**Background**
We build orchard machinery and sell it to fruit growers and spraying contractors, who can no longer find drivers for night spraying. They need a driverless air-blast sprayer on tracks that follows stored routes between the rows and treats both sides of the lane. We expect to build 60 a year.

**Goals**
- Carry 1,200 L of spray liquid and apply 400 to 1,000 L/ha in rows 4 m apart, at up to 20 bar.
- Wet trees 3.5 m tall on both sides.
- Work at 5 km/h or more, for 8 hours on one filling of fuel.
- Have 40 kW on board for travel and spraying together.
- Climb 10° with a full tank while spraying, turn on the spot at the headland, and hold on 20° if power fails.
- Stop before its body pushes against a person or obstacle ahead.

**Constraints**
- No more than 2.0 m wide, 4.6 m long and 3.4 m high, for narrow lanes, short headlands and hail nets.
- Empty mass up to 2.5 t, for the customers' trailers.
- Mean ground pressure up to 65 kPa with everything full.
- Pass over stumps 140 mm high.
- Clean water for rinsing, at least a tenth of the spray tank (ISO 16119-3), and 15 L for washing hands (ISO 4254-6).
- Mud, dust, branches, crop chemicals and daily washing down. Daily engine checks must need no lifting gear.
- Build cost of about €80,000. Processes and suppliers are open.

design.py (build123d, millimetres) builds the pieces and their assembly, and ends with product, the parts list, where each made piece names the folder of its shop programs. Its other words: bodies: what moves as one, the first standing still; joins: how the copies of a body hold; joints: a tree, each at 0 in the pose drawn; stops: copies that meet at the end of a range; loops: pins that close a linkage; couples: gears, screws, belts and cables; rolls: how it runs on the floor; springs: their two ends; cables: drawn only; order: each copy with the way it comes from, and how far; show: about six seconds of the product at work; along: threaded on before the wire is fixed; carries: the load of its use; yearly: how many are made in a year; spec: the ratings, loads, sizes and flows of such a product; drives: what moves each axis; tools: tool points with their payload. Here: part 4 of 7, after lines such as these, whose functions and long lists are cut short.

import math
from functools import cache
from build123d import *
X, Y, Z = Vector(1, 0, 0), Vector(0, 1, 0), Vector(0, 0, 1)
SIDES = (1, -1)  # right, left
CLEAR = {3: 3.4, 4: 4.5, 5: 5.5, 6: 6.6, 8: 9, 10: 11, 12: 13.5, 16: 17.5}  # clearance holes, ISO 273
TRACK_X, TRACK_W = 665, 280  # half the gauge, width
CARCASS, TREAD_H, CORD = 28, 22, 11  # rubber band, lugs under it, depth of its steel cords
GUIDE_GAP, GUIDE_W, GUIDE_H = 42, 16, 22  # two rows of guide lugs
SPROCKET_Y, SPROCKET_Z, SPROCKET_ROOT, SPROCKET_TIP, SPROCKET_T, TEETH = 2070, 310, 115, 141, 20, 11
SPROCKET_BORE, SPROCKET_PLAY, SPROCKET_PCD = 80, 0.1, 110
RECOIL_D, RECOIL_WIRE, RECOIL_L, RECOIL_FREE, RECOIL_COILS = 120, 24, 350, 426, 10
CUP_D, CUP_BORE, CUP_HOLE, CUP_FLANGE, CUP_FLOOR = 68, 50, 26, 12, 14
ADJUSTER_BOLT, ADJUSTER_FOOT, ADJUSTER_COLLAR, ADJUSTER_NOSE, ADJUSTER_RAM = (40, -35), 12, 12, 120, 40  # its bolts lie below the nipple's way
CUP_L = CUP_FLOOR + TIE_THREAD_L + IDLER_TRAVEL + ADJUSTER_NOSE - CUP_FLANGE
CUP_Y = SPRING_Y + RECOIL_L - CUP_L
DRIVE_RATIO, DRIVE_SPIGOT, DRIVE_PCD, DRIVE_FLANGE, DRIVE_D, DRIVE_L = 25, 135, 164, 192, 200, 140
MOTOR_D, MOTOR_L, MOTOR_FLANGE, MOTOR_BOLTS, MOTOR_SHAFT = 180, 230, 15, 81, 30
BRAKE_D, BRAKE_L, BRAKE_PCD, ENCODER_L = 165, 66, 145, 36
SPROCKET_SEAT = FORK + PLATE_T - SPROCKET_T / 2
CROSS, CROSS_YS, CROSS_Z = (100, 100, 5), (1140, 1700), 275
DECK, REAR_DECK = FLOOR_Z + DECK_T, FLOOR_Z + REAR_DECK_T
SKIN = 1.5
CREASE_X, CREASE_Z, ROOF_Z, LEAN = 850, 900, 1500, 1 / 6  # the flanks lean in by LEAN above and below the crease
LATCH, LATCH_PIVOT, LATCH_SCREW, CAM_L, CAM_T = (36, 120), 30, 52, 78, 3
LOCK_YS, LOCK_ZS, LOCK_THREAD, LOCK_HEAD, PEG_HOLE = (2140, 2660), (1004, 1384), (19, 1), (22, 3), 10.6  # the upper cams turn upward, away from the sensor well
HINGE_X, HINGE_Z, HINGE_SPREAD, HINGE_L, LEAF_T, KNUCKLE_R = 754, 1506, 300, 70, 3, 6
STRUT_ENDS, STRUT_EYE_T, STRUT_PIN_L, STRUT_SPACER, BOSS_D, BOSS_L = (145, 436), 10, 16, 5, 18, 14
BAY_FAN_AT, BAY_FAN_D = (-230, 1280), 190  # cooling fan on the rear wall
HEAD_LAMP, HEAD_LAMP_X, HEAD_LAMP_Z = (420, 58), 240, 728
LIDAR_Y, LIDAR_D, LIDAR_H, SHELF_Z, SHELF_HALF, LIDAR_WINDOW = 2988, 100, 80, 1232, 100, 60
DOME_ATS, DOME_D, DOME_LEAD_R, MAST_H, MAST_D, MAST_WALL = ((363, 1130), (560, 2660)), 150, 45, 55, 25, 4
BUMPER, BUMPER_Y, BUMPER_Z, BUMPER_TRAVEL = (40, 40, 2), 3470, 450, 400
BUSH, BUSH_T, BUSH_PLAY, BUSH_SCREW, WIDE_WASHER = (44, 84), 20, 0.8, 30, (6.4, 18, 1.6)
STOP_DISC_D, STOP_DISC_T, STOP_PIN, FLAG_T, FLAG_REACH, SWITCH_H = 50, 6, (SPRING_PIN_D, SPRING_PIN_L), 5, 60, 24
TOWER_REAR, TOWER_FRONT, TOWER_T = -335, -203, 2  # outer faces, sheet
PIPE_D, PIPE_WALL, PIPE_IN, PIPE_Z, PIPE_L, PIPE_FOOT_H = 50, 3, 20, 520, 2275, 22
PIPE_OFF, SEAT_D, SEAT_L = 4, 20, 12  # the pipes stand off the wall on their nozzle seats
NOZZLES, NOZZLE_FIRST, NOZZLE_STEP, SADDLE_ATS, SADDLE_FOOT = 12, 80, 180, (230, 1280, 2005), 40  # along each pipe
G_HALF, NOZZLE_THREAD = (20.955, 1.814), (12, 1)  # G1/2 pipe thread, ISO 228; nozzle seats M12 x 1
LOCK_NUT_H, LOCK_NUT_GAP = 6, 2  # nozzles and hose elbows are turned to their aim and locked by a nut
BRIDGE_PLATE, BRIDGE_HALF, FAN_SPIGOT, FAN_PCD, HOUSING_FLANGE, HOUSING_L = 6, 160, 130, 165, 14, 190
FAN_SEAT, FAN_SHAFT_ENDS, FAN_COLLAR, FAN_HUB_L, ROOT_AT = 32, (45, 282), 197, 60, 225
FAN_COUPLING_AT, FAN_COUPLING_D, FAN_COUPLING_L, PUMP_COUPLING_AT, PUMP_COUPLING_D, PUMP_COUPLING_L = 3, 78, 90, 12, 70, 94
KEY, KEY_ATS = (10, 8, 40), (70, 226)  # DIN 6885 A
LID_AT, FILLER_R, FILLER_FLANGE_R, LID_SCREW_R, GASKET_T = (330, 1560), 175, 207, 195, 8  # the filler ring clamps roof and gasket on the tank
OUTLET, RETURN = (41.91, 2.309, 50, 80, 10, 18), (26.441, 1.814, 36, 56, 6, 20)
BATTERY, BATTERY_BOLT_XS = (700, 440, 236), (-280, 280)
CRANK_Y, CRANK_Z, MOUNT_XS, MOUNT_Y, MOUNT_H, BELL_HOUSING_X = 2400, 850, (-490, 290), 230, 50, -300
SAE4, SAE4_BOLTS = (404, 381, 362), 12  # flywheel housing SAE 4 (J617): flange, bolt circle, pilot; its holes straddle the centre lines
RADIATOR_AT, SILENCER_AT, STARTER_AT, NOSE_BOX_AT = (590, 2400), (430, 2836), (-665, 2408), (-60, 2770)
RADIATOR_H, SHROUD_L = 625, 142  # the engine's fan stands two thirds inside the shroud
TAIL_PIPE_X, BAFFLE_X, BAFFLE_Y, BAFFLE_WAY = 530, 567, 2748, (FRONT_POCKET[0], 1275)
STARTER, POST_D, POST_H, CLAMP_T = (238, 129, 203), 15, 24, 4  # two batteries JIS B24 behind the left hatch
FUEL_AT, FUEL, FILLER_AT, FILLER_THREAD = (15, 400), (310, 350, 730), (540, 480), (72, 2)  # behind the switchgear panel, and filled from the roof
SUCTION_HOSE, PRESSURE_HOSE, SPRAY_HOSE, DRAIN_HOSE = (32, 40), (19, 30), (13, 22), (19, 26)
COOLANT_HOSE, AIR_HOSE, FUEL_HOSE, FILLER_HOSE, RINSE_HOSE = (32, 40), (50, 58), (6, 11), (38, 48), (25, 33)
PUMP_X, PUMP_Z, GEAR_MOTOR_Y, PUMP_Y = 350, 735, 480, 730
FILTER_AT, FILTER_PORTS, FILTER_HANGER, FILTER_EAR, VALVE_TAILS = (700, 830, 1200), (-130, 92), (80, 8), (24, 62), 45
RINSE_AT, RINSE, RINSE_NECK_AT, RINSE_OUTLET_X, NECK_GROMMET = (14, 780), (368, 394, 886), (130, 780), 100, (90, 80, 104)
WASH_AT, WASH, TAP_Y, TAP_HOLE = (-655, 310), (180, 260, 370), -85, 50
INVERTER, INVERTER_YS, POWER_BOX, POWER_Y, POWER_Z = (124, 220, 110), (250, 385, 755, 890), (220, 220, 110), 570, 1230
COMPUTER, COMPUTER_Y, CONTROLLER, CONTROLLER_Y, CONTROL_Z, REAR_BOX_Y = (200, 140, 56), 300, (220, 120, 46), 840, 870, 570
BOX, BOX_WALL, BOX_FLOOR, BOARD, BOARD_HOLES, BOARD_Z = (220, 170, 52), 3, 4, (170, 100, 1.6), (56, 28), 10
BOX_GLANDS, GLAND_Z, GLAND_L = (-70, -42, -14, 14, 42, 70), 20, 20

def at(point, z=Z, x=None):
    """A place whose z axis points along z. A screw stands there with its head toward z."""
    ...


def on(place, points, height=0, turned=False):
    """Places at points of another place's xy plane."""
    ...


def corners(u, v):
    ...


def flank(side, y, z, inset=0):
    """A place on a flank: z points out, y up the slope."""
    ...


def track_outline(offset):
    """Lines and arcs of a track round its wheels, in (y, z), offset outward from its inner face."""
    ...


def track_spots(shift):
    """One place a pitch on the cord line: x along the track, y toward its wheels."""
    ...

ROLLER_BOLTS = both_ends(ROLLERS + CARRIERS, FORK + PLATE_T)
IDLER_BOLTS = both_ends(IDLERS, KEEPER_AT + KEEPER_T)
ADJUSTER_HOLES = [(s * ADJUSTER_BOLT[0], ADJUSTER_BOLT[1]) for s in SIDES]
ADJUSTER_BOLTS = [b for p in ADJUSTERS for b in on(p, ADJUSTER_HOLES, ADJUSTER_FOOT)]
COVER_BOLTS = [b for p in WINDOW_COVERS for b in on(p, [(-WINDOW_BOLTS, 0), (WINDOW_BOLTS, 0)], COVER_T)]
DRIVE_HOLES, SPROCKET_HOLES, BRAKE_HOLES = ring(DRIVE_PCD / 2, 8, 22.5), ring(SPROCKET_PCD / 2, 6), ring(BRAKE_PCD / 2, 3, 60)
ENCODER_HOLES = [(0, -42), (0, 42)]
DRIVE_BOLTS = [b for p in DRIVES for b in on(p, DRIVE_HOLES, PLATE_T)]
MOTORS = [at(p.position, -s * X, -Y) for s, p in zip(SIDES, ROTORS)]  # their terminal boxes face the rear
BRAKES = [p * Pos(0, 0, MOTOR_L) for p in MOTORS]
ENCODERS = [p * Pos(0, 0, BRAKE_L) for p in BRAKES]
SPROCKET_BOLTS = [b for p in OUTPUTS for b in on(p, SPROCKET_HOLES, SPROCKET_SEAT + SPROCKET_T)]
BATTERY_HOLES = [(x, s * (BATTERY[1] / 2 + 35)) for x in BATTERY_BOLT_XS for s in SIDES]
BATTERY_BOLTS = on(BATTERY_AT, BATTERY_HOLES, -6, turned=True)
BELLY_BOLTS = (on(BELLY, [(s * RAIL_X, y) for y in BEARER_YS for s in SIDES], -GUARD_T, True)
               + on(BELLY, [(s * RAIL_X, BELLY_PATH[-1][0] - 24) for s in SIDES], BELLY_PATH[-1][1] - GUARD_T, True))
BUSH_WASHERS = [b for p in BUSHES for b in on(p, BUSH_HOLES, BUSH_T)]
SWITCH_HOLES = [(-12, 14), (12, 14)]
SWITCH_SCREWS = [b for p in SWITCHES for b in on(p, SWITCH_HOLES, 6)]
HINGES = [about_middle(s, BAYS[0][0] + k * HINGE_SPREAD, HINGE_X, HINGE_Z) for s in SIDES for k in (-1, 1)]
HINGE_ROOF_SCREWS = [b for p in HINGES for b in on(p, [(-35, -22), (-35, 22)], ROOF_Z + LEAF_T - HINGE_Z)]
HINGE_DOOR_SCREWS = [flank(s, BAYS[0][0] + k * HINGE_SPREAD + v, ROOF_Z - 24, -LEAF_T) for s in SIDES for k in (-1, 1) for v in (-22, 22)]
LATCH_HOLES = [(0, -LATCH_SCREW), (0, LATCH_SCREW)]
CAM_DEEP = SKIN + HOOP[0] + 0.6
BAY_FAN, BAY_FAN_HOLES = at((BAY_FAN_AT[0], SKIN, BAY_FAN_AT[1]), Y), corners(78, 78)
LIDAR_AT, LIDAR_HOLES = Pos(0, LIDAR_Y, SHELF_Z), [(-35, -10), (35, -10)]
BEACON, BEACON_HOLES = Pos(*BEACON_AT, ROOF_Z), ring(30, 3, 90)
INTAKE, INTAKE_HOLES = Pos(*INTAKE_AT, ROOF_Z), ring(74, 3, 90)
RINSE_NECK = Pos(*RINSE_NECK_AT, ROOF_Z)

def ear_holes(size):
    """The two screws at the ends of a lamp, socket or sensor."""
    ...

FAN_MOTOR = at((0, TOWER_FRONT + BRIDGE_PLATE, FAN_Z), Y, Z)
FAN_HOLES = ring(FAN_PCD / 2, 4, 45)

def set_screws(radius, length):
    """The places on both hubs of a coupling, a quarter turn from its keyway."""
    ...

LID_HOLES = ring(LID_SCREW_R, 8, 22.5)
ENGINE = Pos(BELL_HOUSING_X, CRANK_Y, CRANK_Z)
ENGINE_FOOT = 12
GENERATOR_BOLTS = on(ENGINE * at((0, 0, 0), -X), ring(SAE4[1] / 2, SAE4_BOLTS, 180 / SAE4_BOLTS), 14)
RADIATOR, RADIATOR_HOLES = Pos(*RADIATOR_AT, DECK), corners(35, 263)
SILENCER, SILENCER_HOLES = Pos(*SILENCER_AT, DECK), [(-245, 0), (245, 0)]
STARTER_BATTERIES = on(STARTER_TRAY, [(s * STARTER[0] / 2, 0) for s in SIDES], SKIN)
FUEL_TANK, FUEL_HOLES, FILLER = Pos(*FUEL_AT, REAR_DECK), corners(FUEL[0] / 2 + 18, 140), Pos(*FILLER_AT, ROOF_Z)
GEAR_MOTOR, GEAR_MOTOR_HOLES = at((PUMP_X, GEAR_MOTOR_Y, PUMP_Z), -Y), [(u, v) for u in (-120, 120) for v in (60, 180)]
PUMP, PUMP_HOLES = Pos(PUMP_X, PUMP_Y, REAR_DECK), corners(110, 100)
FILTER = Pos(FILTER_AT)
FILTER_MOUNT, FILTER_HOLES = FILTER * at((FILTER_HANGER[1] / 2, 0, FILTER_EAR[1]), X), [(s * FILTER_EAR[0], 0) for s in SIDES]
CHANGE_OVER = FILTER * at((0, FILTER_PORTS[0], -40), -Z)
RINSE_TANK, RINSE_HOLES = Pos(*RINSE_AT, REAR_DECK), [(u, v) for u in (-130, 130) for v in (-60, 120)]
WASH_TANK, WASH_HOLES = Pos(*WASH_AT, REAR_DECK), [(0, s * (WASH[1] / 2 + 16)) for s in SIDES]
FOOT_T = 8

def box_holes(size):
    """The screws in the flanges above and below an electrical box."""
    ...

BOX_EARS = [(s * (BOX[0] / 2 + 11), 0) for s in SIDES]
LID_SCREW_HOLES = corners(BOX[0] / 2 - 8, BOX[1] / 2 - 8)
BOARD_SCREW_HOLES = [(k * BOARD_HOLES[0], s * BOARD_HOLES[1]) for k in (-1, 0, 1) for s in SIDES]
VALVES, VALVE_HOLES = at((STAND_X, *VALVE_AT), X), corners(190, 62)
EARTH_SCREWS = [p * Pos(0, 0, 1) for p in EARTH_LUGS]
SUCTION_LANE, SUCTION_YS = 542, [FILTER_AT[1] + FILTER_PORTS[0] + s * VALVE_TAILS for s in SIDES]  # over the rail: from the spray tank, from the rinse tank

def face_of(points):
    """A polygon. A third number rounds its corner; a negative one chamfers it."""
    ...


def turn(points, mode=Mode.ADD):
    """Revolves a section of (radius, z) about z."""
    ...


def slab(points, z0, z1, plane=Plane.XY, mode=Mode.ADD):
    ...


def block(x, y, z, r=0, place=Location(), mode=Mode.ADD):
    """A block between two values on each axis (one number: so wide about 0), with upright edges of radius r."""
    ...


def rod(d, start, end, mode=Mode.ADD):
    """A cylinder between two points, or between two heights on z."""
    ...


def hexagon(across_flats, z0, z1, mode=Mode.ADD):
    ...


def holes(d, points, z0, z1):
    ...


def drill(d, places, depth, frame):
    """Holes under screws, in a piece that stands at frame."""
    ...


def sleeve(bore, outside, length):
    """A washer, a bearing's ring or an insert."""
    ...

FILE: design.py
def make_tube_plug():
    with BuildPart() as plug:
        block(BUMPER[0], BUMPER[1], (0, 5), 4)
        block(BUMPER[0] - 2 * BUMPER[2], BUMPER[1] - 2 * BUMPER[2], (-14, 0), 3)
        block(30, 30, (-14, 0), 2, mode=Mode.SUBTRACT)
    return plug.part


LUG_END = (24, 0, 4)


def make_earth_lug():
    with BuildPart() as lug:
        block((-7, 14), 12, (0, 1), 3)
        rod(7.8, (12, 0, LUG_END[2]), LUG_END)
        holes(6.4, [(0, 0)], 0, 1)
    return lug.part


def make_strut_pin():
    with BuildPart() as pin:
        turn([(0, -11), (3, -11), (3, 0), (4, 0), (4, STRUT_PIN_L), (6.5, STRUT_PIN_L), (6.5, STRUT_PIN_L + 5.5), (0, STRUT_PIN_L + 5.5)])
        hexagon(4, STRUT_PIN_L + 2.2, STRUT_PIN_L + 5.5, Mode.SUBTRACT)
    return pin.part


# ======================================================================== Bought units: running gear
# Bought units have their outside sizes, mounting faces and ports; most of their insides are left out

def make_track():
    """Endless rubber track with steel cores. The sprocket's teeth enter the windows between the cores."""
    under = CORD - CARCASS
    with BuildPart() as track:
        with BuildSketch():
            add(Face(Wire(track_outline(CARCASS)), [Wire(track_outline(0))]))
        extrude(amount=TRACK_W / 2, both=True)
        with Locations(*[spot * Pos(0, CORD - CARCASS / 2) for spot in track_spots(0)]):
            Box(40, CARCASS + 14, SPROCKET_T + 4, mode=Mode.SUBTRACT)
        guide = face_of([(-13, CORD - 4), (13, CORD - 4), (6, CORD + GUIDE_H), (-6, CORD + GUIDE_H)])
        lug = face_of([(-19, under + 4), (-14, under - TREAD_H), (14, under - TREAD_H), (19, under + 4)])
        for s, shift in zip(SIDES, (0.25, 0.75)):
            extrude([spot * Pos(0, 0, s * GUIDE_GAP / 2) * guide for spot in track_spots(0.5)], GUIDE_W, dir=s * Z)
            extrude([spot * Pos(0, 0, s * (GUIDE_GAP / 2 + 2)) * lug for spot in track_spots(shift)], (TRACK_W - GUIDE_GAP) / 2 - 2, dir=s * Z)
        split(bisect_by=Plane.ZX)  # the lugs lie flat on the ground
    return track.part


ADJUSTER_L = CROSS_YS[0] - CROSS[0] / 2 - CUP_Y - CUP_L - CUP_FLANGE


def make_track_adjuster():
    """Grease cylinder, at half its stroke with a new track taut. Its barrel lies in the spring cup and bears on it with a collar; its nose ends the recoil."""
    collar, barrel, nipple = ADJUSTER_L - ADJUSTER_COLLAR, CUP_BORE / 2 - 0.2, ADJUSTER_L - ADJUSTER_COLLAR / 2
    with BuildPart() as cylinder:
        half = [(ADJUSTER_RAM / 2 + 2, ADJUSTER_RAM / 2 + 2, 10), (ADJUSTER_BOLT[0] + 13, ADJUSTER_BOLT[1] + 10, 10), (ADJUSTER_BOLT[0] + 13, ADJUSTER_BOLT[1] - 13, 10)]
        slab(half + [(-u, v, r) for u, v, r in reversed(half)], 0, ADJUSTER_FOOT)
        turn([(0, 0), (ADJUSTER_RAM / 2, 0), (ADJUSTER_RAM / 2, collar), (32, collar), (32, ADJUSTER_L), (barrel, ADJUSTER_L),
              (barrel, ADJUSTER_L + ADJUSTER_NOSE, -1), (0, ADJUSTER_L + ADJUSTER_NOSE)])
        for s in SIDES:  # it fits either track, and the nipples stand out past the cup's flange
            rod(10, (s * 24, 0, nipple), (s * RECOIL_D / 2, 0, nipple))
            rod(6.5, (s * 24, 0, nipple), (s * (RECOIL_D / 2 + 10), 0, nipple))
        holes(CLEAR[10], ADJUSTER_HOLES, 0, ADJUSTER_FOOT)
    return cylinder.part


MOTOR_HOLES, MOTOR_STUB, OUTPUT_D, OUTPUT_END, SUN_D = corners(MOTOR_BOLTS, MOTOR_BOLTS), 46, 110, -80, 46


def make_reducer_case():
    with BuildPart() as case:
        block(DRIVE_D, DRIVE_D, (-DRIVE_L, 18 - DRIVE_L), 18)
        turn([(0, -DRIVE_L), (92, -DRIVE_L), (92, -36), (DRIVE_FLANGE / 2, -30), (DRIVE_FLANGE / 2, 0), (DRIVE_SPIGOT / 2, 0), (DRIVE_SPIGOT / 2, 40, -1), (0, 40)])
        rod(OUTPUT_D + 0.1, OUTPUT_END - 0.1, 40, Mode.SUBTRACT)
        rod(SUN_D + 0.1, -DRIVE_L, OUTPUT_END, Mode.SUBTRACT)
        rod(110.1, -DRIVE_L, 4 - DRIVE_L, Mode.SUBTRACT)  # pilot for the motor
        holes(10, DRIVE_HOLES, -24, 0)
        holes(10, MOTOR_HOLES, -DRIVE_L, 18 - DRIVE_L)
    return case.part


def make_reducer_output():
    with BuildPart() as output:
        turn([(0, OUTPUT_END), (OUTPUT_D / 2, OUTPUT_END), (OUTPUT_D / 2, 40.1), (DRIVE_SPIGOT / 2, 40.1), (DRIVE_SPIGOT / 2, SPROCKET_SEAT),
              (SPROCKET_BORE / 2, SPROCKET_SEAT), (SPROCKET_BORE / 2, SPROCKET_SEAT + SPROCKET_T, -1), (0, SPROCKET_SEAT + SPROCKET_T)])
        with Locations((0, 0, SPROCKET_SEAT + SPROCKET_T)):  # the plug that frees the sprocket for towing
            Cylinder(25, 5, align=(Align.CENTER, Align.CENTER, Align.MIN))
        hexagon(17, SPROCKET_SEAT + SPROCKET_T - 6, SPROCKET_SEAT + SPROCKET_T + 5, Mode.SUBTRACT)
        holes(12, SPROCKET_HOLES, SPROCKET_SEAT - 26, SPROCKET_SEAT)
    return output.part


def make_reducer_sun():
    with BuildPart() as sun:
        rod(SUN_D, 6 - DRIVE_L, OUTPUT_END - 0.5)
        rod(MOTOR_SHAFT, -DRIVE_L, MOTOR_STUB - DRIVE_L, Mode.SUBTRACT)
        block((0, MOTOR_SHAFT / 2 + 3.3), 8, (-DRIVE_L, MOTOR_STUB - DRIVE_L), mode=Mode.SUBTRACT)
    return sun.part


def fins(radius, z0, z1, count, height=8):
    with Locations((0, 0, (z0 + z1) / 2)):
        with PolarLocations(radius, count, 180 / count):
            Box(2 * height, 4, z1 - z0)


def motor_room(bore, shaft, z0, z1, ends):
    """The room for a rotor, and the bores of its two bearings."""
    rod(bore, z0, z1, Mode.SUBTRACT)
    rod(shaft + 0.1, *ends, Mode.SUBTRACT)


MOTOR_GLAND = (120, 0, 220)


def make_track_motor():
    with BuildPart() as motor:
        block(DRIVE_D, DRIVE_D, (0, MOTOR_FLANGE), 18)
        rod(110, -3.5, 0)
        rod(MOTOR_D - 16, MOTOR_FLANGE, MOTOR_L)
        rod(MOTOR_D, MOTOR_L - 22, MOTOR_L)
        fins(MOTOR_D / 2 - 8, 40, MOTOR_L - 22, 20)
        block((70, 140), 80, (110, 200), 6)
        rod(26, (MOTOR_GLAND[0], 0, 200), MOTOR_GLAND)
        motor_room(101, MOTOR_SHAFT, 30, MOTOR_L - 30, (-4, MOTOR_L))
        holes(CLEAR[10], MOTOR_HOLES, 0, MOTOR_FLANGE)
        holes(8, BRAKE_HOLES, MOTOR_L - 18, MOTOR_L)
    return motor.part


def make_track_rotor():
    with BuildPart() as rotor:
        rod(MOTOR_SHAFT, -MOTOR_STUB, MOTOR_L + BRAKE_L + 20)
        rod(99, 45, MOTOR_L - 45)
        rod(40, 30.1, MOTOR_L - 30.1)
        block((0, MOTOR_SHAFT / 2 + 3), 8, (-44, -8))  # keys for the sun wheel and the brake
        block((0, MOTOR_SHAFT / 2 + 3), 8, (MOTOR_L + 2, MOTOR_L + 24))
    return rotor.part


BRAKE_GLAND, ENCODER_PLUG = (62, 0, BRAKE_L + 16), (0, 0, ENCODER_L + 14)


def make_brake_magnet():
    with BuildPart() as brake:
        rod(BRAKE_D, 0, BRAKE_L)
        rod(126, 0, 28, Mode.SUBTRACT)
        rod(44, 0, BRAKE_L, Mode.SUBTRACT)
        rod(14, (BRAKE_GLAND[0], 0, BRAKE_L), BRAKE_GLAND)
        holes(CLEAR[8], BRAKE_HOLES, 0, BRAKE_L)
        holes(4, ENCODER_HOLES, BRAKE_L - 12, BRAKE_L)
    return brake.part


def make_brake_disc():
    with BuildPart() as disc:
        rod(124, 0.3, 12)
        rod(50, 0.3, 27.7)
        rod(MOTOR_SHAFT, 0, 28, Mode.SUBTRACT)
        block((0, MOTOR_SHAFT / 2 + 3.3), 8, (0, 28), mode=Mode.SUBTRACT)
    return disc.part


def make_encoder():
    with BuildPart() as encoder:
        rod(96, 0, 4)
        turn([(0, 0), (34, 0), (34, ENCODER_L, 4), (7, ENCODER_L), (7, ENCODER_PLUG[2]), (0, ENCODER_PLUG[2])])
        rod(MOTOR_SHAFT + 2, 0, 22, Mode.SUBTRACT)
        holes(CLEAR[4], ENCODER_HOLES, 0, 4)
    return encoder.part


# ======================================================================== Bought units: fan and liquid

FAN_MOTOR_L, COWL_L, COWL_R, FAN_GLAND, FAN_RESOLVER = 310, 55, 112, (150, -75, 275), (125, -75, 245)
FAN_ROTOR = at(FAN_MOTOR.position, Y, X)


def make_fan_motor():
    """Its own fan draws the rear bay's air in through the cowl and blows it along the fins, out through the rear wall."""
    end = FAN_MOTOR_L + COWL_L
    with BuildPart() as motor:
        rod(FAN_SPIGOT, -3.5, 0)
        turn([(0, 0), (100, 0), (100, FAN_MOTOR_L, 10), (0, FAN_MOTOR_L)])
        fins(100, 34, FAN_MOTOR_L - 2, 36, 13)
        turn([(COWL_R, FAN_MOTOR_L - 12), (COWL_R + 3, FAN_MOTOR_L - 12), (COWL_R + 3, end, 14), (0, end), (0, end - 3), (COWL_R, end - 3, 11)])
        for u in range(-72, 73, 12):
            block(8, 2 * math.sqrt(90 ** 2 - u ** 2), (end - 3, end), place=Pos(u, 0), mode=Mode.SUBTRACT)
        block((80, 175), 110, (215, 295), 8)
        for d, port in ((28, FAN_GLAND), (14, FAN_RESOLVER)):
            rod(d, (port[0], -50, port[2]), port)
        motor_room(131, FAN_SEAT, 36, FAN_MOTOR_L - 40, (-4, FAN_MOTOR_L))
        holes(10, FAN_HOLES, 0, 22)
    return motor.part


def make_fan_rotor():
    with BuildPart() as rotor:
        rod(FAN_SEAT, -50, FAN_MOTOR_L + 30)
        rod(40, -BRIDGE_PLATE - TOWER_T - FAN_COUPLING_AT, -4.1)
        rod(129, 55, FAN_MOTOR_L - 60)
        rod(42, 36.1, FAN_MOTOR_L - 40.1)
        block((0, FAN_SEAT / 2 + 3), KEY[0], (-48, -14))
        rod(190, FAN_MOTOR_L + 6, FAN_MOTOR_L + 9)  # the cooling fan
        fins(66, FAN_MOTOR_L + 9, FAN_MOTOR_L + COWL_L - 12, 9, 28)
    return rotor.part


def jaw_coupling(bore, key, outside, length):
    """Two keyed hubs with a rubber spider between them."""
    with BuildPart() as coupling:
        turn([(bore / 2, 0), (outside / 2 - 8, 0), (outside / 2 - 8, length * 0.3), (outside / 2, length * 0.3), (outside / 2, length * 0.7),
              (outside / 2 - 8, length * 0.7), (outside / 2 - 8, length), (bore / 2, length)])
        block((0, bore / 2 + 3.3), key, (0, length), mode=Mode.SUBTRACT)
        drill(8, set_screws(outside / 2, length), outside / 2, Location())
    return coupling.part


GEAR_MOTOR_GLAND, GEAR_MOTOR_RESOLVER, PUMP_SHAFT = (-70, 130, 300), (-70, 120, 262), 30


def make_pump_gear_motor():
    foot = REAR_DECK - PUMP_Z
    with BuildPart() as unit:
        block(180, (foot + FOOT_T, 90), (0, 190), 24)
        block(280, (foot, foot + FOOT_T), (35, 205))
        turn([(0, 190), (85, 190), (85, 390, 16), (0, 390)])
        fins(85, 200, 360, 20)
        block(100, (75, 155), (240, 340), 6)
        for d, port in ((24, GEAR_MOTOR_GLAND), (14, GEAR_MOTOR_RESOLVER)):
            rod(d, (-45, *port[1:]), port)
        motor_room(120.5, PUMP_SHAFT, 30, 70, (0, 110))
        for u, v in GEAR_MOTOR_HOLES:
            rod(CLEAR[8], (u, foot, v), (u, foot + FOOT_T, v), Mode.SUBTRACT)
    return unit.part


def make_gear_motor_output():
    with BuildPart() as shaft:
        rod(PUMP_SHAFT, -56, 108)
        rod(38, -PUMP_COUPLING_AT, -0.5)
        rod(120, 30.1, 69.9)
        block((0, PUMP_SHAFT / 2 + 3), 8, (-52, -14))
    return shaft.part


PUMP_AXIS = PUMP_Z - REAR_DECK
PUMP_IN, PUMP_OUT = (80, FILTER_AT[1] + FILTER_PORTS[1] - PUMP_Y, 66), (0, 0, PUMP_AXIS + 180)


def make_pump():
    with BuildPart() as pump:
        block(260, 230, (0, FOOT_T), 12)
        block(110, 160, (0, PUMP_AXIS))
        rod(170, (0, -110, PUMP_AXIS), (0, 100, PUMP_AXIS))
        for turn_by in (-90, 0, 90):  # three diaphragm heads
            head = Pos(0, 0, PUMP_AXIS) * Rot(0, turn_by, 0)
            rod(104, head.position, (head * Pos(0, 0, 110)).position)
            block(130, 130, (110, 145), 24, head)
        rod(44, (0, 60, PUMP_IN[2]), (0, PUMP_IN[1] + 22, PUMP_IN[2]))
        rod(SUCTION_HOSE[0], (0, *PUMP_IN[1:]), PUMP_IN)
        rod(PRESSURE_HOSE[0], PUMP_AXIS + 140, PUMP_OUT)
        rod(30, (0, 60, PUMP_AXIS + 125), (0, 125, PUMP_AXIS + 125))
        with Locations((0, 150, PUMP_AXIS + 125)):  # pulsation damper
            Sphere(55)
        rod(PUMP_SHAFT + 0.1, (0, -110, PUMP_AXIS), (0, 80, PUMP_AXIS), Mode.SUBTRACT)
        rod(90, (0, -30, PUMP_AXIS), (0, 30, PUMP_AXIS), Mode.SUBTRACT)
        holes(CLEAR[8], PUMP_HOLES, 0, FOOT_T)
    return pump.part


def make_pump_crank():
    with BuildPart() as crank:
        rod(PUMP_SHAFT, -78, PUMP_Y - GEAR_MOTOR_Y - 60)
        rod(38, 110.5, PUMP_Y - GEAR_MOTOR_Y - PUMP_COUPLING_AT - PUMP_COUPLING_L)
        rod(66, (8, 0, -29.9), (8, 0, 29.9))
        block((0, PUMP_SHAFT / 2 + 3), 8, (PUMP_Y - GEAR_MOTOR_Y - 104, PUMP_Y - GEAR_MOTOR_Y - 64))
    return crank.part


FILTER_OUT, FILTER_INLET_Z, STEM_L = (0, FILTER_PORTS[1], -75), CHANGE_OVER.position.Z - FILTER_AT[2], 16


def make_suction_filter():
    """The origin is in its head. A ring nut holds the bowl."""
    inlet, outlet = FILTER_PORTS
    with BuildPart() as unit:
        turn([(0, -250), (52, -250, 20), (52, -60), (64, -60), (64, -30), (55, -30), (55, 35, 10), (0, 35)])
        rod(44, (0, inlet, 0), (0, outlet, 0))
        rod(54, (0, inlet, 26), (0, inlet, FILTER_INLET_Z))
        rod(46, (0, outlet, 26), (0, outlet, -30))
        rod(SUCTION_HOSE[0], (0, outlet, 0), FILTER_OUT)
        rod(OUTLET[0], (0, inlet, FILTER_INLET_Z), (0, inlet, FILTER_INLET_Z + STEM_L + 4), Mode.SUBTRACT)
        block(FILTER_HANGER[0], (-32, 16), (0, FOOT_T), 6, FILTER.inverse() * FILTER_MOUNT)
        drill(CLEAR[8], on(FILTER_MOUNT, FILTER_HOLES, FOOT_T), FOOT_T, FILTER)
    return unit.part


CHANGE_OVER_INS = [(0, -s * VALVE_TAILS, 130) for s in SIDES]  # from the spray tank, from the rinse tank


def make_change_over_valve():
    """Lets the pump draw from the spray tank or from the rinse tank. Half way it shuts both, for opening the filter."""
    with BuildPart() as valve:
        rod(OUTLET[0], -STEM_L, 0)
        hexagon(55, 0, 10)
        rod(46, 10, 60)
        rod(56, (0, -VALVE_TAILS - 24, 60), (0, VALVE_TAILS + 24, 60))
        for hose, end in zip((SUCTION_HOSE, RINSE_HOSE), CHANGE_OVER_INS):
            rod(42, (0, end[1], 60), (0, end[1], 95))
            rod(hose[0], (0, end[1], 60), end)
        rod(14, 60, (48, 0, 60))
        block((42, 50), (-12, 90), (50, 70))
    return valve.part


RINSE_OUT = (RINSE_OUTLET_X + 55 - RINSE_AT[0], SUCTION_YS[1] - RINSE_AT[1], SUCTION_LANE - REAR_DECK)


def make_rinse_tank():
    """It stands on four inserts, and the roof steadies its neck."""
    neck, elbow = (RINSE_TANK.inverse() * RINSE_NECK).position, (RINSE_OUTLET_X - RINSE_AT[0], RINSE_OUT[1])
    with BuildPart() as tank:
        block(RINSE[0], RINSE[1], (0, RINSE[2]), 25)
        fillet(tank.faces().sort_by(Axis.Z)[-1].edges(), 15)
        rod(NECK_GROMMET[1], (neck.X, neck.Y, RINSE[2]), neck + Z * 14)
        block(56, 10, (14, 22), 3, Pos(neck))
        rod(36, (*elbow, 0), (*elbow, RINSE_OUT[2] - 18))
        rod(RINSE_HOSE[0], (*elbow, RINSE_OUT[2]), RINSE_OUT)
        holes(8, RINSE_HOLES, 0, 16)
    return tank.part


def make_wash_tank():
    with BuildPart() as tank:
        block(WASH[0], WASH[1], (0, WASH[2]), 25)
        fillet(tank.faces().sort_by(Axis.Z)[-1].edges(), 15)
        block(60, WASH[1] + 60, (0, FOOT_T), 12)
        rod(70, WASH[2], WASH[2] + 24)
        rod(26, (0, TAP_Y, 0), (0, TAP_Y, -85))
        rod(14, (0, TAP_Y, 0), (0, TAP_Y, -110))
        block(8, (TAP_Y - 23, TAP_Y), (-84, -60))
        holes(CLEAR[8], WASH_HOLES, 0, FOOT_T)
    return tank.part


MANIFOLD_Z = 45
VALVE_IN, VALVE_RETURN, VALVE_RINSE, VALVE_PLUG = ((u, v, MANIFOLD_Z) for u, v in ((220, 0), (40, 110), (150, 60), (-100, 130)))
VALVE_OUTS = [(u, -60, MANIFOLD_Z) for u in (-60, -140)]


def make_valve_block():
    """From its inlet: pressure filter, rinsing valve, regulator with its return, flow meter, and two section valves."""
    spot = lambda u, v: (u, v, MANIFOLD_Z)
    with BuildPart() as unit:
        block(410, 150, (0, 4), 8)
        block(330, 30, (0, MANIFOLD_Z))
        rod(52, spot(-178, 0), spot(178, 0))
        rod(PRESSURE_HOSE[0], spot(170, 0), VALVE_IN)
        rod(70, spot(130, -150), spot(130, 10))
        rod(56, spot(40, 0), spot(40, 80))
        rod(PRESSURE_HOSE[0], spot(40, 70), VALVE_RETURN)
        rod(36, spot(95, 0), spot(95, 80))
        block((72, 118), (80, 125), (22, 68), 6)
        rod(SPRAY_HOSE[0], spot(95, VALVE_RINSE[1]), VALVE_RINSE)
        for port in VALVE_OUTS:
            rod(SPRAY_HOSE[0], spot(port[0], 0), port)
            rod(40, spot(port[0], 0), spot(port[0], 40))
        block((-172, -28), (40, 115), (12, 80), 8)
        rod(14, spot(VALVE_PLUG[0], 110), VALVE_PLUG)
        holes(CLEAR[6], VALVE_HOLES, 0, 4)
    return unit.part


def weld_socket(d, _, hole, flange, height, length):
    with BuildPart() as socket:
        turn([(d / 2, height), (flange / 2, height, -2), (flange / 2, 0), (hole / 2, 0), (hole / 2, height - length), (d / 2, height - length)])
    return socket.part


def hose_tail(hose, start, end):
    rod(hose[0], start, end)
    rod(hose[0] - 5, start, end, Mode.SUBTRACT)


def swivel_fitting(socket, across_flats, length, tails, bore):
    """Its stem screws into a tank socket, and its body is turned to its hoses before the fly nut is tightened. tails: (hose, end)."""
    rod(socket[0], 2 - socket[5], 0)
    hexagon(across_flats, 0, 8)
    rod(bore + 8, 8, length)
    for hose, end in tails:
        hose_tail(hose, min(end[2], length - 6), end)
    rod(bore, -socket[5], length - 3, Mode.SUBTRACT)


SUMP_DRAIN, SUMP_SUCTION, LEVEL_PLUG = (45, 0, 34), (0, 62, 30), (0, 66, 34)


def make_sump_manifold():
    with BuildPart() as fitting:
        swivel_fitting(OUTLET, 55, 52, [(DRAIN_HOSE, SUMP_DRAIN), (SUCTION_HOSE, SUMP_SUCTION)], 34)
    return fitting.part


def make_level_elbow():
    with BuildPart() as fitting:
        rod(24, LEVEL_PLUG[2], LEVEL_PLUG)
        swivel_fitting(OUTLET, 55, 50, [], 34)
    return fitting.part


JET_FEED, JET_LINKS = (0, 0, 90), [(-s * 45, 0, 40) for s in SIDES]


def agitator(tails):
    with BuildPart() as fitting:
        rod(20, -40, -10)  # the jet
        swivel_fitting(RETURN, 36, 58, [(PRESSURE_HOSE, end) for end in tails], 16)
        rod(6, -40, 0, Mode.SUBTRACT)
    return fitting.part


LANCE_L = 300


def make_rinsing_nozzle():
    """Its head spins at the end of a lance, and reaches every wall from under the filler's basket."""
    with BuildPart() as fitting:
        rod(18, -LANCE_L, -10)
        turn([(0, -LANCE_L), (12, -LANCE_L, 6), (12, 40 - LANCE_L), (0, 40 - LANCE_L)])
        swivel_fitting(RETURN, 36, 58, [(SPRAY_HOSE, JET_FEED)], 12)
        rod(10, 15 - LANCE_L, 0, Mode.SUBTRACT)
        rod(4, (-12, 0, 20 - LANCE_L), (12, 0, 20 - LANCE_L), Mode.SUBTRACT)
    return fitting.part


DRAIN_TAIL = (0, 0, -50)


def make_drain_valve():
    with BuildPart() as valve:
        rod(RETURN[0], -22, 0)
        hexagon(36, 0, 10)
        rod(40, 10, 60)
        rod(26, 60, 85)
        rod(12, 35, (34, 0, 35))
        block((28, 34), (-60, 10), (27, 43))
        hose_tail(DRAIN_HOSE, -20, DRAIN_TAIL)
    return valve.part


LID_THREAD, LID_THREAD_Z, LID_R = 360, (8, 22), 212


def make_filler_gasket():
    """Keeps what is spilt on the roof out of the body. It is squeezed to 6.5."""
    with BuildPart() as gasket:
        add(sleeve(2 * FILLER_R, 2 * FILLER_FLANGE_R, GASKET_T))
        holes(CLEAR[4], LID_HOLES, 0, GASKET_T)
    return gasket.part


def make_filler_ring():
    """With its strainer basket, 100 mesh."""
    top = LID_THREAD_Z[1]
    with BuildPart() as filler:
        turn([(0, -180), (140, -180, 12), (166, 0), (FILLER_FLANGE_R, 0), (FILLER_FLANGE_R, 4), (LID_THREAD / 2, 4), (LID_THREAD / 2, top), (164, top), (164, 0), (138, -178, 11), (0, -178)])
        holes(CLEAR[4], LID_HOLES, 0, 4)
    return filler.part


def make_tank_lid():
    rim, top = LID_THREAD_Z
    with BuildPart() as lid:
        turn([(LID_THREAD / 2, rim), (LID_R, rim), (LID_R, 15, 3), (190, 18), (186, 28, 4), (40, 30), (38, 38, 3), (0, 38), (0, top), (LID_THREAD / 2, top)])
        with Locations((0, 0, 31)):
            with PolarLocations(110, 4):
                Box(130, 14, 10)
    return lid.part


NOZZLE_STEM = SEAT_L + TOWER_T + LOCK_NUT_H + LOCK_NUT_GAP


def make_nozzle():
    """Twin-head body with an anti-drip cap; the outer head sprays, the inner one is the other size. A quarter turn shuts it, which sets the spray's height."""
    with BuildPart() as nozzle:
        rod(12, -NOZZLE_STEM, 0)
        hexagon(19, 0, 10)
        turn([(0, 10), (9, 10), (9, 52), (13, 52), (13, 66, 3), (0, 66)])
        rod(14, (-24, 0, 36), (24, 0, 36))
        rod(7, -NOZZLE_STEM, 40, Mode.SUBTRACT)
        rod(1.2, 36, (24, 0, 36), Mode.SUBTRACT)
    return nozzle.part


def make_pipe_saddle():
    r, axis = PIPE_D / 2, PIPE_D / 2 + PIPE_OFF
    with BuildPart() as saddle:
        rod(PIPE_D + 4, (0, -12, axis), (0, 12, axis))
        block(2 * PIPE_D, 30, (-5, axis), mode=Mode.SUBTRACT)
        block((r, r + 2), 24, (0, axis))
        block((r, SADDLE_FOOT + 11), 24, (0, 2))
        rod(PIPE_D, (0, -12, axis), (0, 12, axis), Mode.SUBTRACT)
        holes(CLEAR[5], [(SADDLE_FOOT, 0)], 0, 2)
    return saddle.part


ELBOW_STEM, ELBOW_TAIL, ELBOW_TURN = 15 + LOCK_NUT_H + LOCK_NUT_GAP, (0, 45, -20), 35  # turned outward, so that the hose swings wide


def make_hose_elbow():
    with BuildPart() as elbow:
        rod(G_HALF[0], 0, ELBOW_STEM)
        block(24, 24, (ELBOW_TAIL[2] - 12, 0), 3)
        rod(SPRAY_HOSE[0], ELBOW_TAIL[2], ELBOW_TAIL)
        rod(14, ELBOW_TAIL[2] - 28, ELBOW_TAIL[2])  # the cock that flushes and drains the pipe
        rod(6, ELBOW_TAIL[2] - 20, (0, -14, ELBOW_TAIL[2] - 20))
        block(24, (-18, -13), (ELBOW_TAIL[2] - 24, ELBOW_TAIL[2] - 16), 2)
        rod(12, ELBOW_TAIL[2], ELBOW_STEM, Mode.SUBTRACT)
        rod(10, (0, -6, ELBOW_TAIL[2]), ELBOW_TAIL, Mode.SUBTRACT)
    return elbow.part


# ======================================================================== Bought units: engine set and supply

FOOT_LEVEL = DECK + MOUNT_H - CRANK_Z
ENGINE_AIR, ENGINE_EXHAUST, ENGINE_STARTER, STARTER_LUG, ENGINE_PLUG = (60, -150, 340), (560, 212, 250), (184, -90), (120, 205, -28), (240, 170, 20)
ENGINE_FUEL = [(420, -200, 60), (380, -200, 60)]  # feed and return
COOLANT = [(680, 0, 320), (700, -150, -170)]


def make_engine():
    """Four cylinders in line. The origin is on the crank's axis at the flywheel housing; the fan end is toward +x."""
    with BuildPart() as engine:
        rod(SAE4[0], 0, (100, 0, 0))
        block((100, 680), 280, (-130, 230), 20)
        block((150, 630), 240, (-240, -130), 30)
        rod(22, (320, 90, -240), (320, 90, -252))  # drain plug
        block((110, 670), 220, (230, 350), 20)
        block((130, 650), 170, (350, 410), 30)
        rod(70, (40, -150, 280), (600, -150, 280))  # inlet manifold
        rod(AIR_HOSE[0], (*ENGINE_AIR[:2], 280), ENGINE_AIR)
        rod(56, (170, 165, 250), (585, 165, 250))  # exhaust manifold
        rod(52, (ENGINE_EXHAUST[0], 165, 250), ENGINE_EXHAUST)
        for k in range(4):
            rod(44, (200 + 120 * k, -150, 280), (200 + 120 * k, 0, 280))
            rod(36, (200 + 120 * k, 0, 250), (200 + 120 * k, 165, 250))
        rod(100, (60, *ENGINE_STARTER), (235, *ENGINE_STARTER))  # starter
        rod(18, (*STARTER_LUG[:2], ENGINE_STARTER[1]), STARTER_LUG)
        block((300, 500), (-190, -130), (10, 130), 10)  # injection pump
        for port in ENGINE_FUEL:
            rod(FUEL_HOSE[0], (port[0], -180, port[2]), port)
        block((190, 330), (130, 158), (-30, 90), 6)  # control unit
        rod(20, (ENGINE_PLUG[0], 150, ENGINE_PLUG[2]), ENGINE_PLUG)
        rod(90, (450, 120, 0), (450, 230, 0))  # oil filter
        rod(130, (670, 0, 0), (705, 0, 0))  # pulley, fan
        rod(90, (670, 0, 90), (780, 0, 90))
        for k in range(7):
            block((30, 190), 90, 4, 20, at((755, 0, 90), X) * Rot(0, 0, 360 * k / 7) * Rot(25, 0, 0))
        for port in COOLANT:
            rod(40, (600, port[1] * 0.6, port[2]), (port[0] - 25, port[1], port[2]))
            rod(COOLANT_HOSE[0], (port[0] - 45, *port[1:]), port)
        foot = MOUNT_XS[1] - BELL_HOUSING_X
        block((foot - 40, foot + 40), 2 * MOUNT_Y + 70, (FOOT_LEVEL, FOOT_LEVEL + ENGINE_FOOT), 20)
        holes(CLEAR[12], [(foot, s * MOUNT_Y) for s in SIDES], FOOT_LEVEL, FOOT_LEVEL + ENGINE_FOOT)
        rod(SAE4[2], 0, (6, 0, 0), Mode.SUBTRACT)
        for bolt in GENERATOR_BOLTS:
            spot = (ENGINE.inverse() * bolt).position
            rod(10, (0, spot.Y, spot.Z), (26, spot.Y, spot.Z), Mode.SUBTRACT)
    return engine.part


GENERATOR_GLAND, GENERATOR_PLUG, GENERATOR_EARTHS = (-150, -100, 230), (-150, 100, 230), [(-200, -184, -50), (-230, -184, -50)]

def make_generator():
    foot = MOUNT_XS[0] - BELL_HOUSING_X
    with BuildPart() as generator:
        rod(SAE4[2] - 0.2, 0, (5, 0, 0))
        rod(SAE4[0], 0, (-14, 0, 0))
        rod(340, 0, (-250, 0, 0))
        rod(260, 0, (-280, 0, 0))
        block((-230, -70), 70, (150, 200), 10)
        block((-230, -70), 160, (200, 290), 10)  # active rectifier, on a saddle that lets a driver reach the top bolts
        rod(14, (GENERATOR_PLUG[0], 70, GENERATOR_PLUG[2]), GENERATOR_PLUG)
        rod(30, (GENERATOR_GLAND[0], -70, GENERATOR_GLAND[2]), GENERATOR_GLAND)
        for stud in GENERATOR_EARTHS:
            rod(18, (stud[0], -140, stud[2]), stud)
        block((foot - 40, foot + 40), 2 * MOUNT_Y + 70, (FOOT_LEVEL, FOOT_LEVEL + ENGINE_FOOT), 20)
        block((foot - 30, foot + 30), 140, (FOOT_LEVEL, -120))
        holes(CLEAR[12], [(foot, s * MOUNT_Y) for s in SIDES], FOOT_LEVEL, FOOT_LEVEL + ENGINE_FOOT)
        drill(CLEAR[10], GENERATOR_BOLTS, 14, ENGINE)
    return generator.part


def make_engine_mount():
    with BuildPart() as mount:
        rod(75, 0, MOUNT_H)
        rod(12, -37, 0)
        rod(12, MOUNT_H - 14, MOUNT_H, Mode.SUBTRACT)
    return mount.part


RADIATOR_PORTS = [(-85, y, z + CRANK_Z - DECK) for _, y, z in COOLANT]


def make_radiator():
    with BuildPart() as radiator:
        block(100, 552, (0, FOOT_T), 10)
        block((-20, 50), 500, (0, RADIATOR_H), 8)
        rod(420, (-SHROUD_L, 0, CRANK_Z + 90 - DECK), (0, 0, CRANK_Z + 90 - DECK))
        rod(410, (-SHROUD_L, 0, CRANK_Z + 90 - DECK), (-20, 0, CRANK_Z + 90 - DECK), Mode.SUBTRACT)
        with Locations(*[(50, 0, 80 + 25 * k) for k in range(21)]):
            Box(12, 460, 10, mode=Mode.SUBTRACT)
        rod(50, (15, 150, RADIATOR_H - 10), (15, 150, RADIATOR_H + 25))
        for port in RADIATOR_PORTS:
            rod(COOLANT_HOSE[0], (0, *port[1:]), port)
        holes(CLEAR[8], RADIATOR_HOLES, 0, FOOT_T)
    return radiator.part


SILENCER_IN = (ENGINE_EXHAUST[0] + BELL_HOUSING_X - SILENCER_AT[0], 0, 225)


def make_silencer():
    pipe = TAIL_PIPE_X - SILENCER_AT[0]
    with BuildPart() as silencer:
        rod(160, (-220, 0, 115), (220, 0, 115))
        for s in SIDES:
            block((s * 190, s * 265), 60, (0, FOOT_T), 8)
            block((s * 190, s * 200), 60, (0, 60))
        rod(52, (SILENCER_IN[0], 0, 150), SILENCER_IN)
        rod(50, (pipe, 0, 60), (pipe, 0, -110))
        rod(46, (pipe, 0, 60), (pipe, 0, -110), Mode.SUBTRACT)
        holes(CLEAR[8], SILENCER_HOLES, 0, FOOT_T)
    return silencer.part


CLEANER_OUT = (0, -105, -120)


def make_air_cleaner():
    with BuildPart() as cleaner:
        turn([(0, -262), (85, -262, 16), (85, -SKIN), (35, -SKIN), (35, 22, -1), (31, 22), (31, -40), (0, -40)])
        rod(AIR_HOSE[0], CLEANER_OUT[2], CLEANER_OUT)
        holes(6, INTAKE_HOLES, -18, -SKIN)
    return cleaner.part


def make_rain_cap():
    with BuildPart() as cap:
        turn([(35, 6), (39, 6), (39, 22), (72, 22), (72, 12), (76, 12), (76, 36, 10), (0, 38), (0, 32), (35, 32)])
        block(90, 20, (23, 31), mode=Mode.SUBTRACT)
    return cap.part


FUEL_PORTS = [(x, -FUEL[1] / 2 - 16, 48) for x in (-50, -70)]  # feed and return
FUEL_NECK = [(u, FILLER_AT[1] - FUEL_AT[1], FUEL[2] - v) for u, v in ((125, 62), (190, 52))]


def make_fuel_tank():
    with BuildPart() as tank:
        block(FUEL[0], FUEL[1], (0, FUEL[2]), 40)
        fillet(tank.faces().sort_by(Axis.Z)[-1].edges(), 25)
        block(FUEL[0] + 66, FUEL[1] - 30, (0, FOOT_T), 12)
        rod(FILLER_HOSE[0], *FUEL_NECK)
        for port in FUEL_PORTS:
            rod(FUEL_HOSE[0], (port[0], 0, port[2]), port)
        holes(CLEAR[8], FUEL_HOLES, 0, FOOT_T)
    return tank.part


FILLER_TAIL = (0, 0, -60)


def make_fuel_filler():
    with BuildPart() as filler:
        turn([(0, FILLER_TAIL[2]), (FILLER_HOSE[0] / 2, FILLER_TAIL[2]), (FILLER_HOSE[0] / 2, -30), (FILLER_THREAD[0] / 2, -20), (FILLER_THREAD[0] / 2, 0),
              (48, 0), (48, 3), (42, 4), (42, 14, 3), (0, 14)])
    return filler.part


BATTERY_PLUG, BATTERY_SIGNAL = ((x, -BATTERY[1] / 2 - 8, 203) for x in (-310, -260))


def make_traction_battery():
    with BuildPart() as pack:
        block(BATTERY[0], BATTERY[1], (-6, BATTERY[2] - 6), 14)
        block(BATTERY[0] - 60, BATTERY[1] + 110, (-6, 0), 14)
        rod(42, (BATTERY_PLUG[0], 0, BATTERY_PLUG[2]), BATTERY_PLUG)
        rod(16, (BATTERY_SIGNAL[0], 0, BATTERY_SIGNAL[2]), BATTERY_SIGNAL)
        holes(CLEAR[10], BATTERY_HOLES, -6, 0)
    return pack.part


PLUS_POST, MINUS_POST = ((s * 98, 42, STARTER[2] + POST_H) for s in SIDES)


def make_starter_battery():
    with BuildPart() as battery:
        block(STARTER[0], STARTER[1], (0, STARTER[2]), 6)
        fillet(battery.faces().filter_by(Axis.Z).edges(), 4)
        for post in (PLUS_POST, MINUS_POST):
            rod(POST_D, (*post[:2], STARTER[2]), post)
    return battery.part


FUSE_AT, FUSE_OUTS = STARTER_BATTERIES[0] * Pos(PLUS_POST), [(-55, 0, 12), (-25, 0, 12)]  # starter, converter


def make_battery_fuse():
    with BuildPart() as fuse:
        block((-70, 16), 32, (-18, FUSE_OUTS[0][2]), 5)
        rod(POST_D, -18, 0, Mode.SUBTRACT)
    return fuse.part


# ======================================================================== Bought units: electrics, sensors, lamps, fittings

GLANDS = {INVERTER: ((0,), (-36, 0, 36)), POWER_BOX: ((-80, -40, 40, 80, 0), (-80, -40, 0, 40, 80)),
          COMPUTER: ((-68, -25, 25, 68), (-68, -25, 25, 68)), CONTROLLER: ((-60, -30, 0, 30, 60, -80, 80), (-80, -30, 10, 35, 80, 100, -60, -10, 60))}  # above, below


def gland(size, up, k):
    return GLANDS[size][not up][k], (size[1] / 2 + GLAND_L) * (1 if up else -1), size[2] - 25


def enclosure(size):
    """A sealed die-cast housing with fins, two flanges and its plugs."""
    w, h, deep = size
    with BuildPart() as unit:
        block(w, h + 40, (0, 4), 6)
        block(w, h, (0, deep - 6), 8)
        with Locations((0, 0, deep - 3)):
            with GridLocations(16, 1, int(w // 16) - 1, 1):
                Box(4, h - 24, 6)
        for up in (True, False):
            for k in range(len(GLANDS[size][not up])):
                u, v, z = gland(size, up, k)
                rod(24 if deep > 60 else 14, (u, 0, z), (u, v, z))
        holes(CLEAR[6], box_holes(size), 0, 4)
    return unit.part


def make_node_box():
    w, h, deep = BOX
    with BuildPart() as box:
        block(w + 44, 40, (0, 4), 8)
        block(w, h, (0, deep), 8)
        for u in BOX_GLANDS:
            rod(19, (u, -h / 2 - GLAND_L, GLAND_Z), (u, h / 2 + GLAND_L, GLAND_Z))
        block(w - 2 * BOX_WALL, h - 2 * BOX_WALL, (BOX_FLOOR, deep), 5, mode=Mode.SUBTRACT)
        for u in BOX_GLANDS:
            rod(11, (u, -h, GLAND_Z), (u, h, GLAND_Z), Mode.SUBTRACT)
        for u, v in LID_SCREW_HOLES:
            rod(14, (u, v, 0), (u, v, deep))
        for u, v in BOARD_SCREW_HOLES:
            rod(7, (u, v, 0), (u, v, BOARD_Z))
        holes(4, LID_SCREW_HOLES, deep - 14, deep)
        holes(3, BOARD_SCREW_HOLES, 2, BOARD_Z)
        holes(CLEAR[6], BOX_EARS, 0, 4)
    return box.part


def make_node_lid():
    with BuildPart() as lid:
        block(BOX[0], BOX[1], (0, 4), 8)
        holes(CLEAR[4], LID_SCREW_HOLES, 0, 4)
    return lid.part


LEAD_OUT = (0, 0, -8)


def eared_unit(size, height, lenses=()):
    """A lamp, socket or sensor on two screws. Its lead leaves at the back."""
    with BuildPart() as unit:
        block(*size, (0, 4), 6)
        block(size[0] - 36, size[1] - 4, (4, height), 6)
        fillet(unit.faces().sort_by(Axis.Z)[-1].edges(), 2.5)
        for u, d in lenses:
            rod(d, (u, 0, height), (u, 0, height + 4))
            rod(d - 6, (u, 0, height + 1), (u, 0, height + 4), Mode.SUBTRACT)
        rod(12, LEAD_OUT, 0)
        holes(CLEAR[5], ear_holes(size), 0, 4)
    return unit.part


BAY_FAN_LEAD = (0, 0, 64)


def make_bay_fan():
    """Blows the rear bay's warm air out ahead of the tower; fresh air comes in by the skirts' slots."""
    r = BAY_FAN_D / 2
    with BuildPart() as fan:
        block(180, 180, (0, 12), 12)
        rod(BAY_FAN_D + 12, 0, 50)
        rod(BAY_FAN_D, 0, 50, Mode.SUBTRACT)
        for z in (0, 47):  # a guard on each face
            for radius in range(44, int(r), 10):
                turn([(radius, z), (radius + 2, z), (radius + 2, z + 3), (radius, z + 3)])
            block(BAY_FAN_D + 6, 4, (z, z + 3))
            block(4, BAY_FAN_D + 6, (z, z + 3))
        rod(76, 0, 54)
        rod(12, 50, BAY_FAN_LEAD)
        for k in range(7):
            block((30, r - 6), 36, 2, place=Pos(0, 0, 25) * Rot(0, 0, 360 * k / 7) * Rot(35, 0, 0))
        holes(5, BAY_FAN_HOLES, 0, 12)
    return fan.part


HEAD_LAMP_LEAD = (0, 0, -55)


def make_head_lamp():
    with BuildPart() as lamp:
        block(*HEAD_LAMP, (0, 4), 6)
        block(HEAD_LAMP[0] - 48, HEAD_LAMP[1] - 12, (-45, 9), 5)
        rod(12, HEAD_LAMP_LEAD, -40)
        holes(CLEAR[5], ear_holes(HEAD_LAMP), 0, 4)
    return lamp.part


LIDAR_LEAD = (0, -LIDAR_D / 2 - 14, 18)


def make_lidar():
    r = LIDAR_D / 2
    with BuildPart() as lidar:
        turn([(0, 0), (r, 0), (r, 24), (r - 2, 24), (r - 2, 62), (r, 62), (r, LIDAR_H, 5), (0, LIDAR_H)])
        rod(12, LIDAR_LEAD[2], LIDAR_LEAD)
        holes(6, LIDAR_HOLES, 0, 14)
    return lidar.part


BEACON_NECK, LENS_THREAD, LENS_SEAT = 150, 94, 12


def make_beacon_base():
    with BuildPart() as base:
        turn([(0, -8), (6, -8), (6, 0), (38, 0), (38, 4), (12, 4), (12, 72), (40, 84), (50, 110), (50, BEACON_NECK),
              (LENS_THREAD / 2, BEACON_NECK), (LENS_THREAD / 2, BEACON_NECK + LENS_SEAT), (0, BEACON_NECK + LENS_SEAT)])
        holes(CLEAR[5], BEACON_HOLES, 0, 4)
    return base.part


def make_beacon_lens():
    with BuildPart() as lens:
        turn([(LENS_THREAD / 2, BEACON_NECK), (54, BEACON_NECK), (52, 255, 10), (0, 255), (0, 252), (49, 252, 8), (LENS_THREAD / 2, BEACON_NECK + LENS_SEAT)])
    return lens.part


AERIAL_THREAD, DOME_LEAD = (15.875, 2.309), (-DOME_LEAD_R, 0, 3)  # 5/8-11 UNC


def make_dome():
    with BuildPart() as dome:
        turn([(0, 0), (54, 0), (DOME_D / 2, 22, 3), (DOME_D / 2, 30, 3), (56, 50, 30), (0, 54)])
        rod(AERIAL_THREAD[0], 0, 24, Mode.SUBTRACT)
        rod(17, (*DOME_LEAD[:2], 0), DOME_LEAD, Mode.SUBTRACT)
    return dome.part


def aerial_bolt(length):
    with BuildPart() as bolt:
        rod(AERIAL_THREAD[0], -length, 0)
        hexagon(23.8, 0, 10)
    return bolt.part


STUB_LEAD = (0, 0, -18)


def make_stub_aerial():
    with BuildPart() as aerial:
        turn([(0, STUB_LEAD[2]), (6, STUB_LEAD[2]), (6, 0), (16, 0), (13, 56, 8), (0, 56)])
    return aerial.part


def make_stop_button():
    with BuildPart() as button:
        turn([(0, -18), (11, -18), (11, 0), (14.5, 0), (14.5, 11), (10, 11), (10, 20), (20, 20), (20, 36, 8), (0, 39)])
    return button.part


STOP_LEAD = (0, 0, -47)


def make_stop_contacts():
    with BuildPart() as contacts:
        block(30, 38, (STOP_LEAD[2], -SKIN), 3)
        rod(22, -20, -SKIN, Mode.SUBTRACT)
    return contacts.part


SWITCH_LEAD = (0, -48, SWITCH_H / 2)


def make_bumper_switch():
    with BuildPart() as switch:
        block(40, (-38, 24), (0, 6), 3)
        block(40, (-38, 2), (0, SWITCH_H), 3)
        rod(12, (0, -30, SWITCH_LEAD[2]), SWITCH_LEAD)
        holes(CLEAR[5], SWITCH_HOLES, 0, 6)
    return switch.part


def make_latch_housing():
    with BuildPart() as housing:
        block(*LATCH, (0, 4), 8)
        block(LATCH[0] - 9, 2 * LATCH_SCREW - 17, (-22, 0), 4)
        holes(12.1, [(0, -LATCH_PIVOT)], -22, 4)
        holes(CLEAR[4], LATCH_HOLES, 0, 4)
    return housing.part


def make_latch_lever():
    with BuildPart() as lever:
        block(24, (-12, 70), (4.1, 12), 8)
        rod(12, -22.1, 5)
        rod(18, -CAM_DEEP, -22.1)
        block(8, 8, (0.2 - CAM_DEEP - CAM_T, -CAM_DEEP))
        rod(5, -CAM_DEEP - CAM_T, 10 - CAM_DEEP, Mode.SUBTRACT)
    return lever.part


def make_cam_lock():
    with BuildPart() as lock:
        turn([(0, -CAM_DEEP), (7, -CAM_DEEP), (7, -22), (LOCK_THREAD[0] / 2, -22), (LOCK_THREAD[0] / 2, 0), (LOCK_HEAD[0] / 2, 0), (LOCK_HEAD[0] / 2, LOCK_HEAD[1], -1), (0, LOCK_HEAD[1])])
        block(8, 8, (0.2 - CAM_DEEP - CAM_T, -CAM_DEEP))
        rod(5, -CAM_DEEP - CAM_T, 10 - CAM_DEEP, Mode.SUBTRACT)
        block(7, 7, (-4, LOCK_HEAD[1]), mode=Mode.SUBTRACT)
    return lock.part


KNUCKLE = 12  # half the length of the door leaf's knuckle


def make_hinge_roof_leaf():
    with BuildPart() as leaf:
        block((-46, 0), HINGE_L, (ROOF_Z - HINGE_Z, ROOF_Z - HINGE_Z + LEAF_T))
        rod(2 * KNUCKLE_R, (0, -HINGE_L / 2, 0), (0, HINGE_L / 2, 0))
        rod(21, (0, -KNUCKLE, 0), (0, KNUCKLE, 0), Mode.SUBTRACT)
        rod(6, (0, -KNUCKLE, 0), (0, KNUCKLE, 0))
        drill(CLEAR[5], HINGE_ROOF_SCREWS[:2], LEAF_T, HINGES[0])
    return leaf.part


def make_hinge_door_leaf():
    on_door = HINGES[0].inverse() * flank(1, HINGES[0].position.Y, ROOF_Z)
    with BuildPart() as leaf:
        block(HINGE_L, (-38, -4), (0, LEAF_T), place=on_door)
        block(2 * KNUCKLE, (-10, 4), (0, LEAF_T), place=on_door)
        rod(2 * KNUCKLE_R, (0, -KNUCKLE, 0), (0, KNUCKLE, 0))
        rod(6, (0, -KNUCKLE, 0), (0, KNUCKLE, 0), Mode.SUBTRACT)
        drill(CLEAR[5], HINGE_DOOR_SCREWS[:2], LEAF_T, HINGES[0])
    return leaf.part


STRUT_PLANE = (STRUT_SPACER + STRUT_PIN_L) / 2
STRUT_TUBE, STRUT_ROD, STRUT_NECK = (18, 242), (8, 237), 20  # diameter and length; from an eye's middle to its shoulder


def strut_half(d, length, bore=0):
    """The tube or the rod of a gas spring. It runs along x from its eye."""
    with BuildPart() as half:
        rod(16, -STRUT_EYE_T / 2, STRUT_EYE_T / 2)
        block((0, STRUT_NECK), 12, STRUT_EYE_T)
        rod(d, (STRUT_NECK, 0, 0), (STRUT_NECK + length, 0, 0))
        holes(8.1, [(0, 0)], -STRUT_EYE_T, STRUT_EYE_T)
        if bore:
            rod(bore, (STRUT_NECK + 6, 0, 0), (STRUT_NECK + length, 0, 0), Mode.SUBTRACT)
    return half.part


# ======================================================================== Assembly

def each(places, points, height=0, turned=False):
    return [b for p in places for b in on(p, points, height, turned)]


PUMP_COUPLING = at((PUMP_X, GEAR_MOTOR_Y + PUMP_COUPLING_AT, PUMP_Z), Y)
# Bolts in the running gear are class 10.9. A screw without a lock nut goes in with thread locker.
SCREWS = {  # standard, diameter, length, places
    "Roller bolt": ("ISO4017", 12, 35, ROLLER_BOLTS),
    "Idler bolt": ("ISO4017", 12, 40, IDLER_BOLTS),
    "Adjuster bolt": ("ISO4017", 10, 30, ADJUSTER_BOLTS),
    "Cover bolt": ("ISO4017", 8, 16, COVER_BOLTS),
    "Drive bolt": ("ISO4017", 10, 30, DRIVE_BOLTS),
    "Motor bolt": ("ISO4762", 10, 30, each(MOTORS, MOTOR_HOLES, MOTOR_FLANGE)),
    "Brake screw": ("ISO4762", 8, 80, each(BRAKES, BRAKE_HOLES, BRAKE_L)),
    "Encoder screw": ("ISO4762", 4, 12, each(ENCODERS, ENCODER_HOLES, 4)),
    "Sprocket bolt": ("ISO4017", 12, 40, SPROCKET_BOLTS),
    "Battery bolt": ("ISO4017", 10, 25, BATTERY_BOLTS),
    "Belly bolt": ("ISO4017", 10, 50, BELLY_BOLTS),
    "Switch screw": ("ISO4762", 5, 12, SWITCH_SCREWS),
    "Bush screw": ("ISO4762", 6, 30, [p * Pos(0, 0, WIDE_WASHER[2]) for p in BUSH_WASHERS]),
    "Earth screw": ("ISO4017", 6, 16, EARTH_SCREWS),
    "Bay fan screw": ("ISO7380", 5, 12, on(BAY_FAN, BAY_FAN_HOLES, -SKIN, True)),
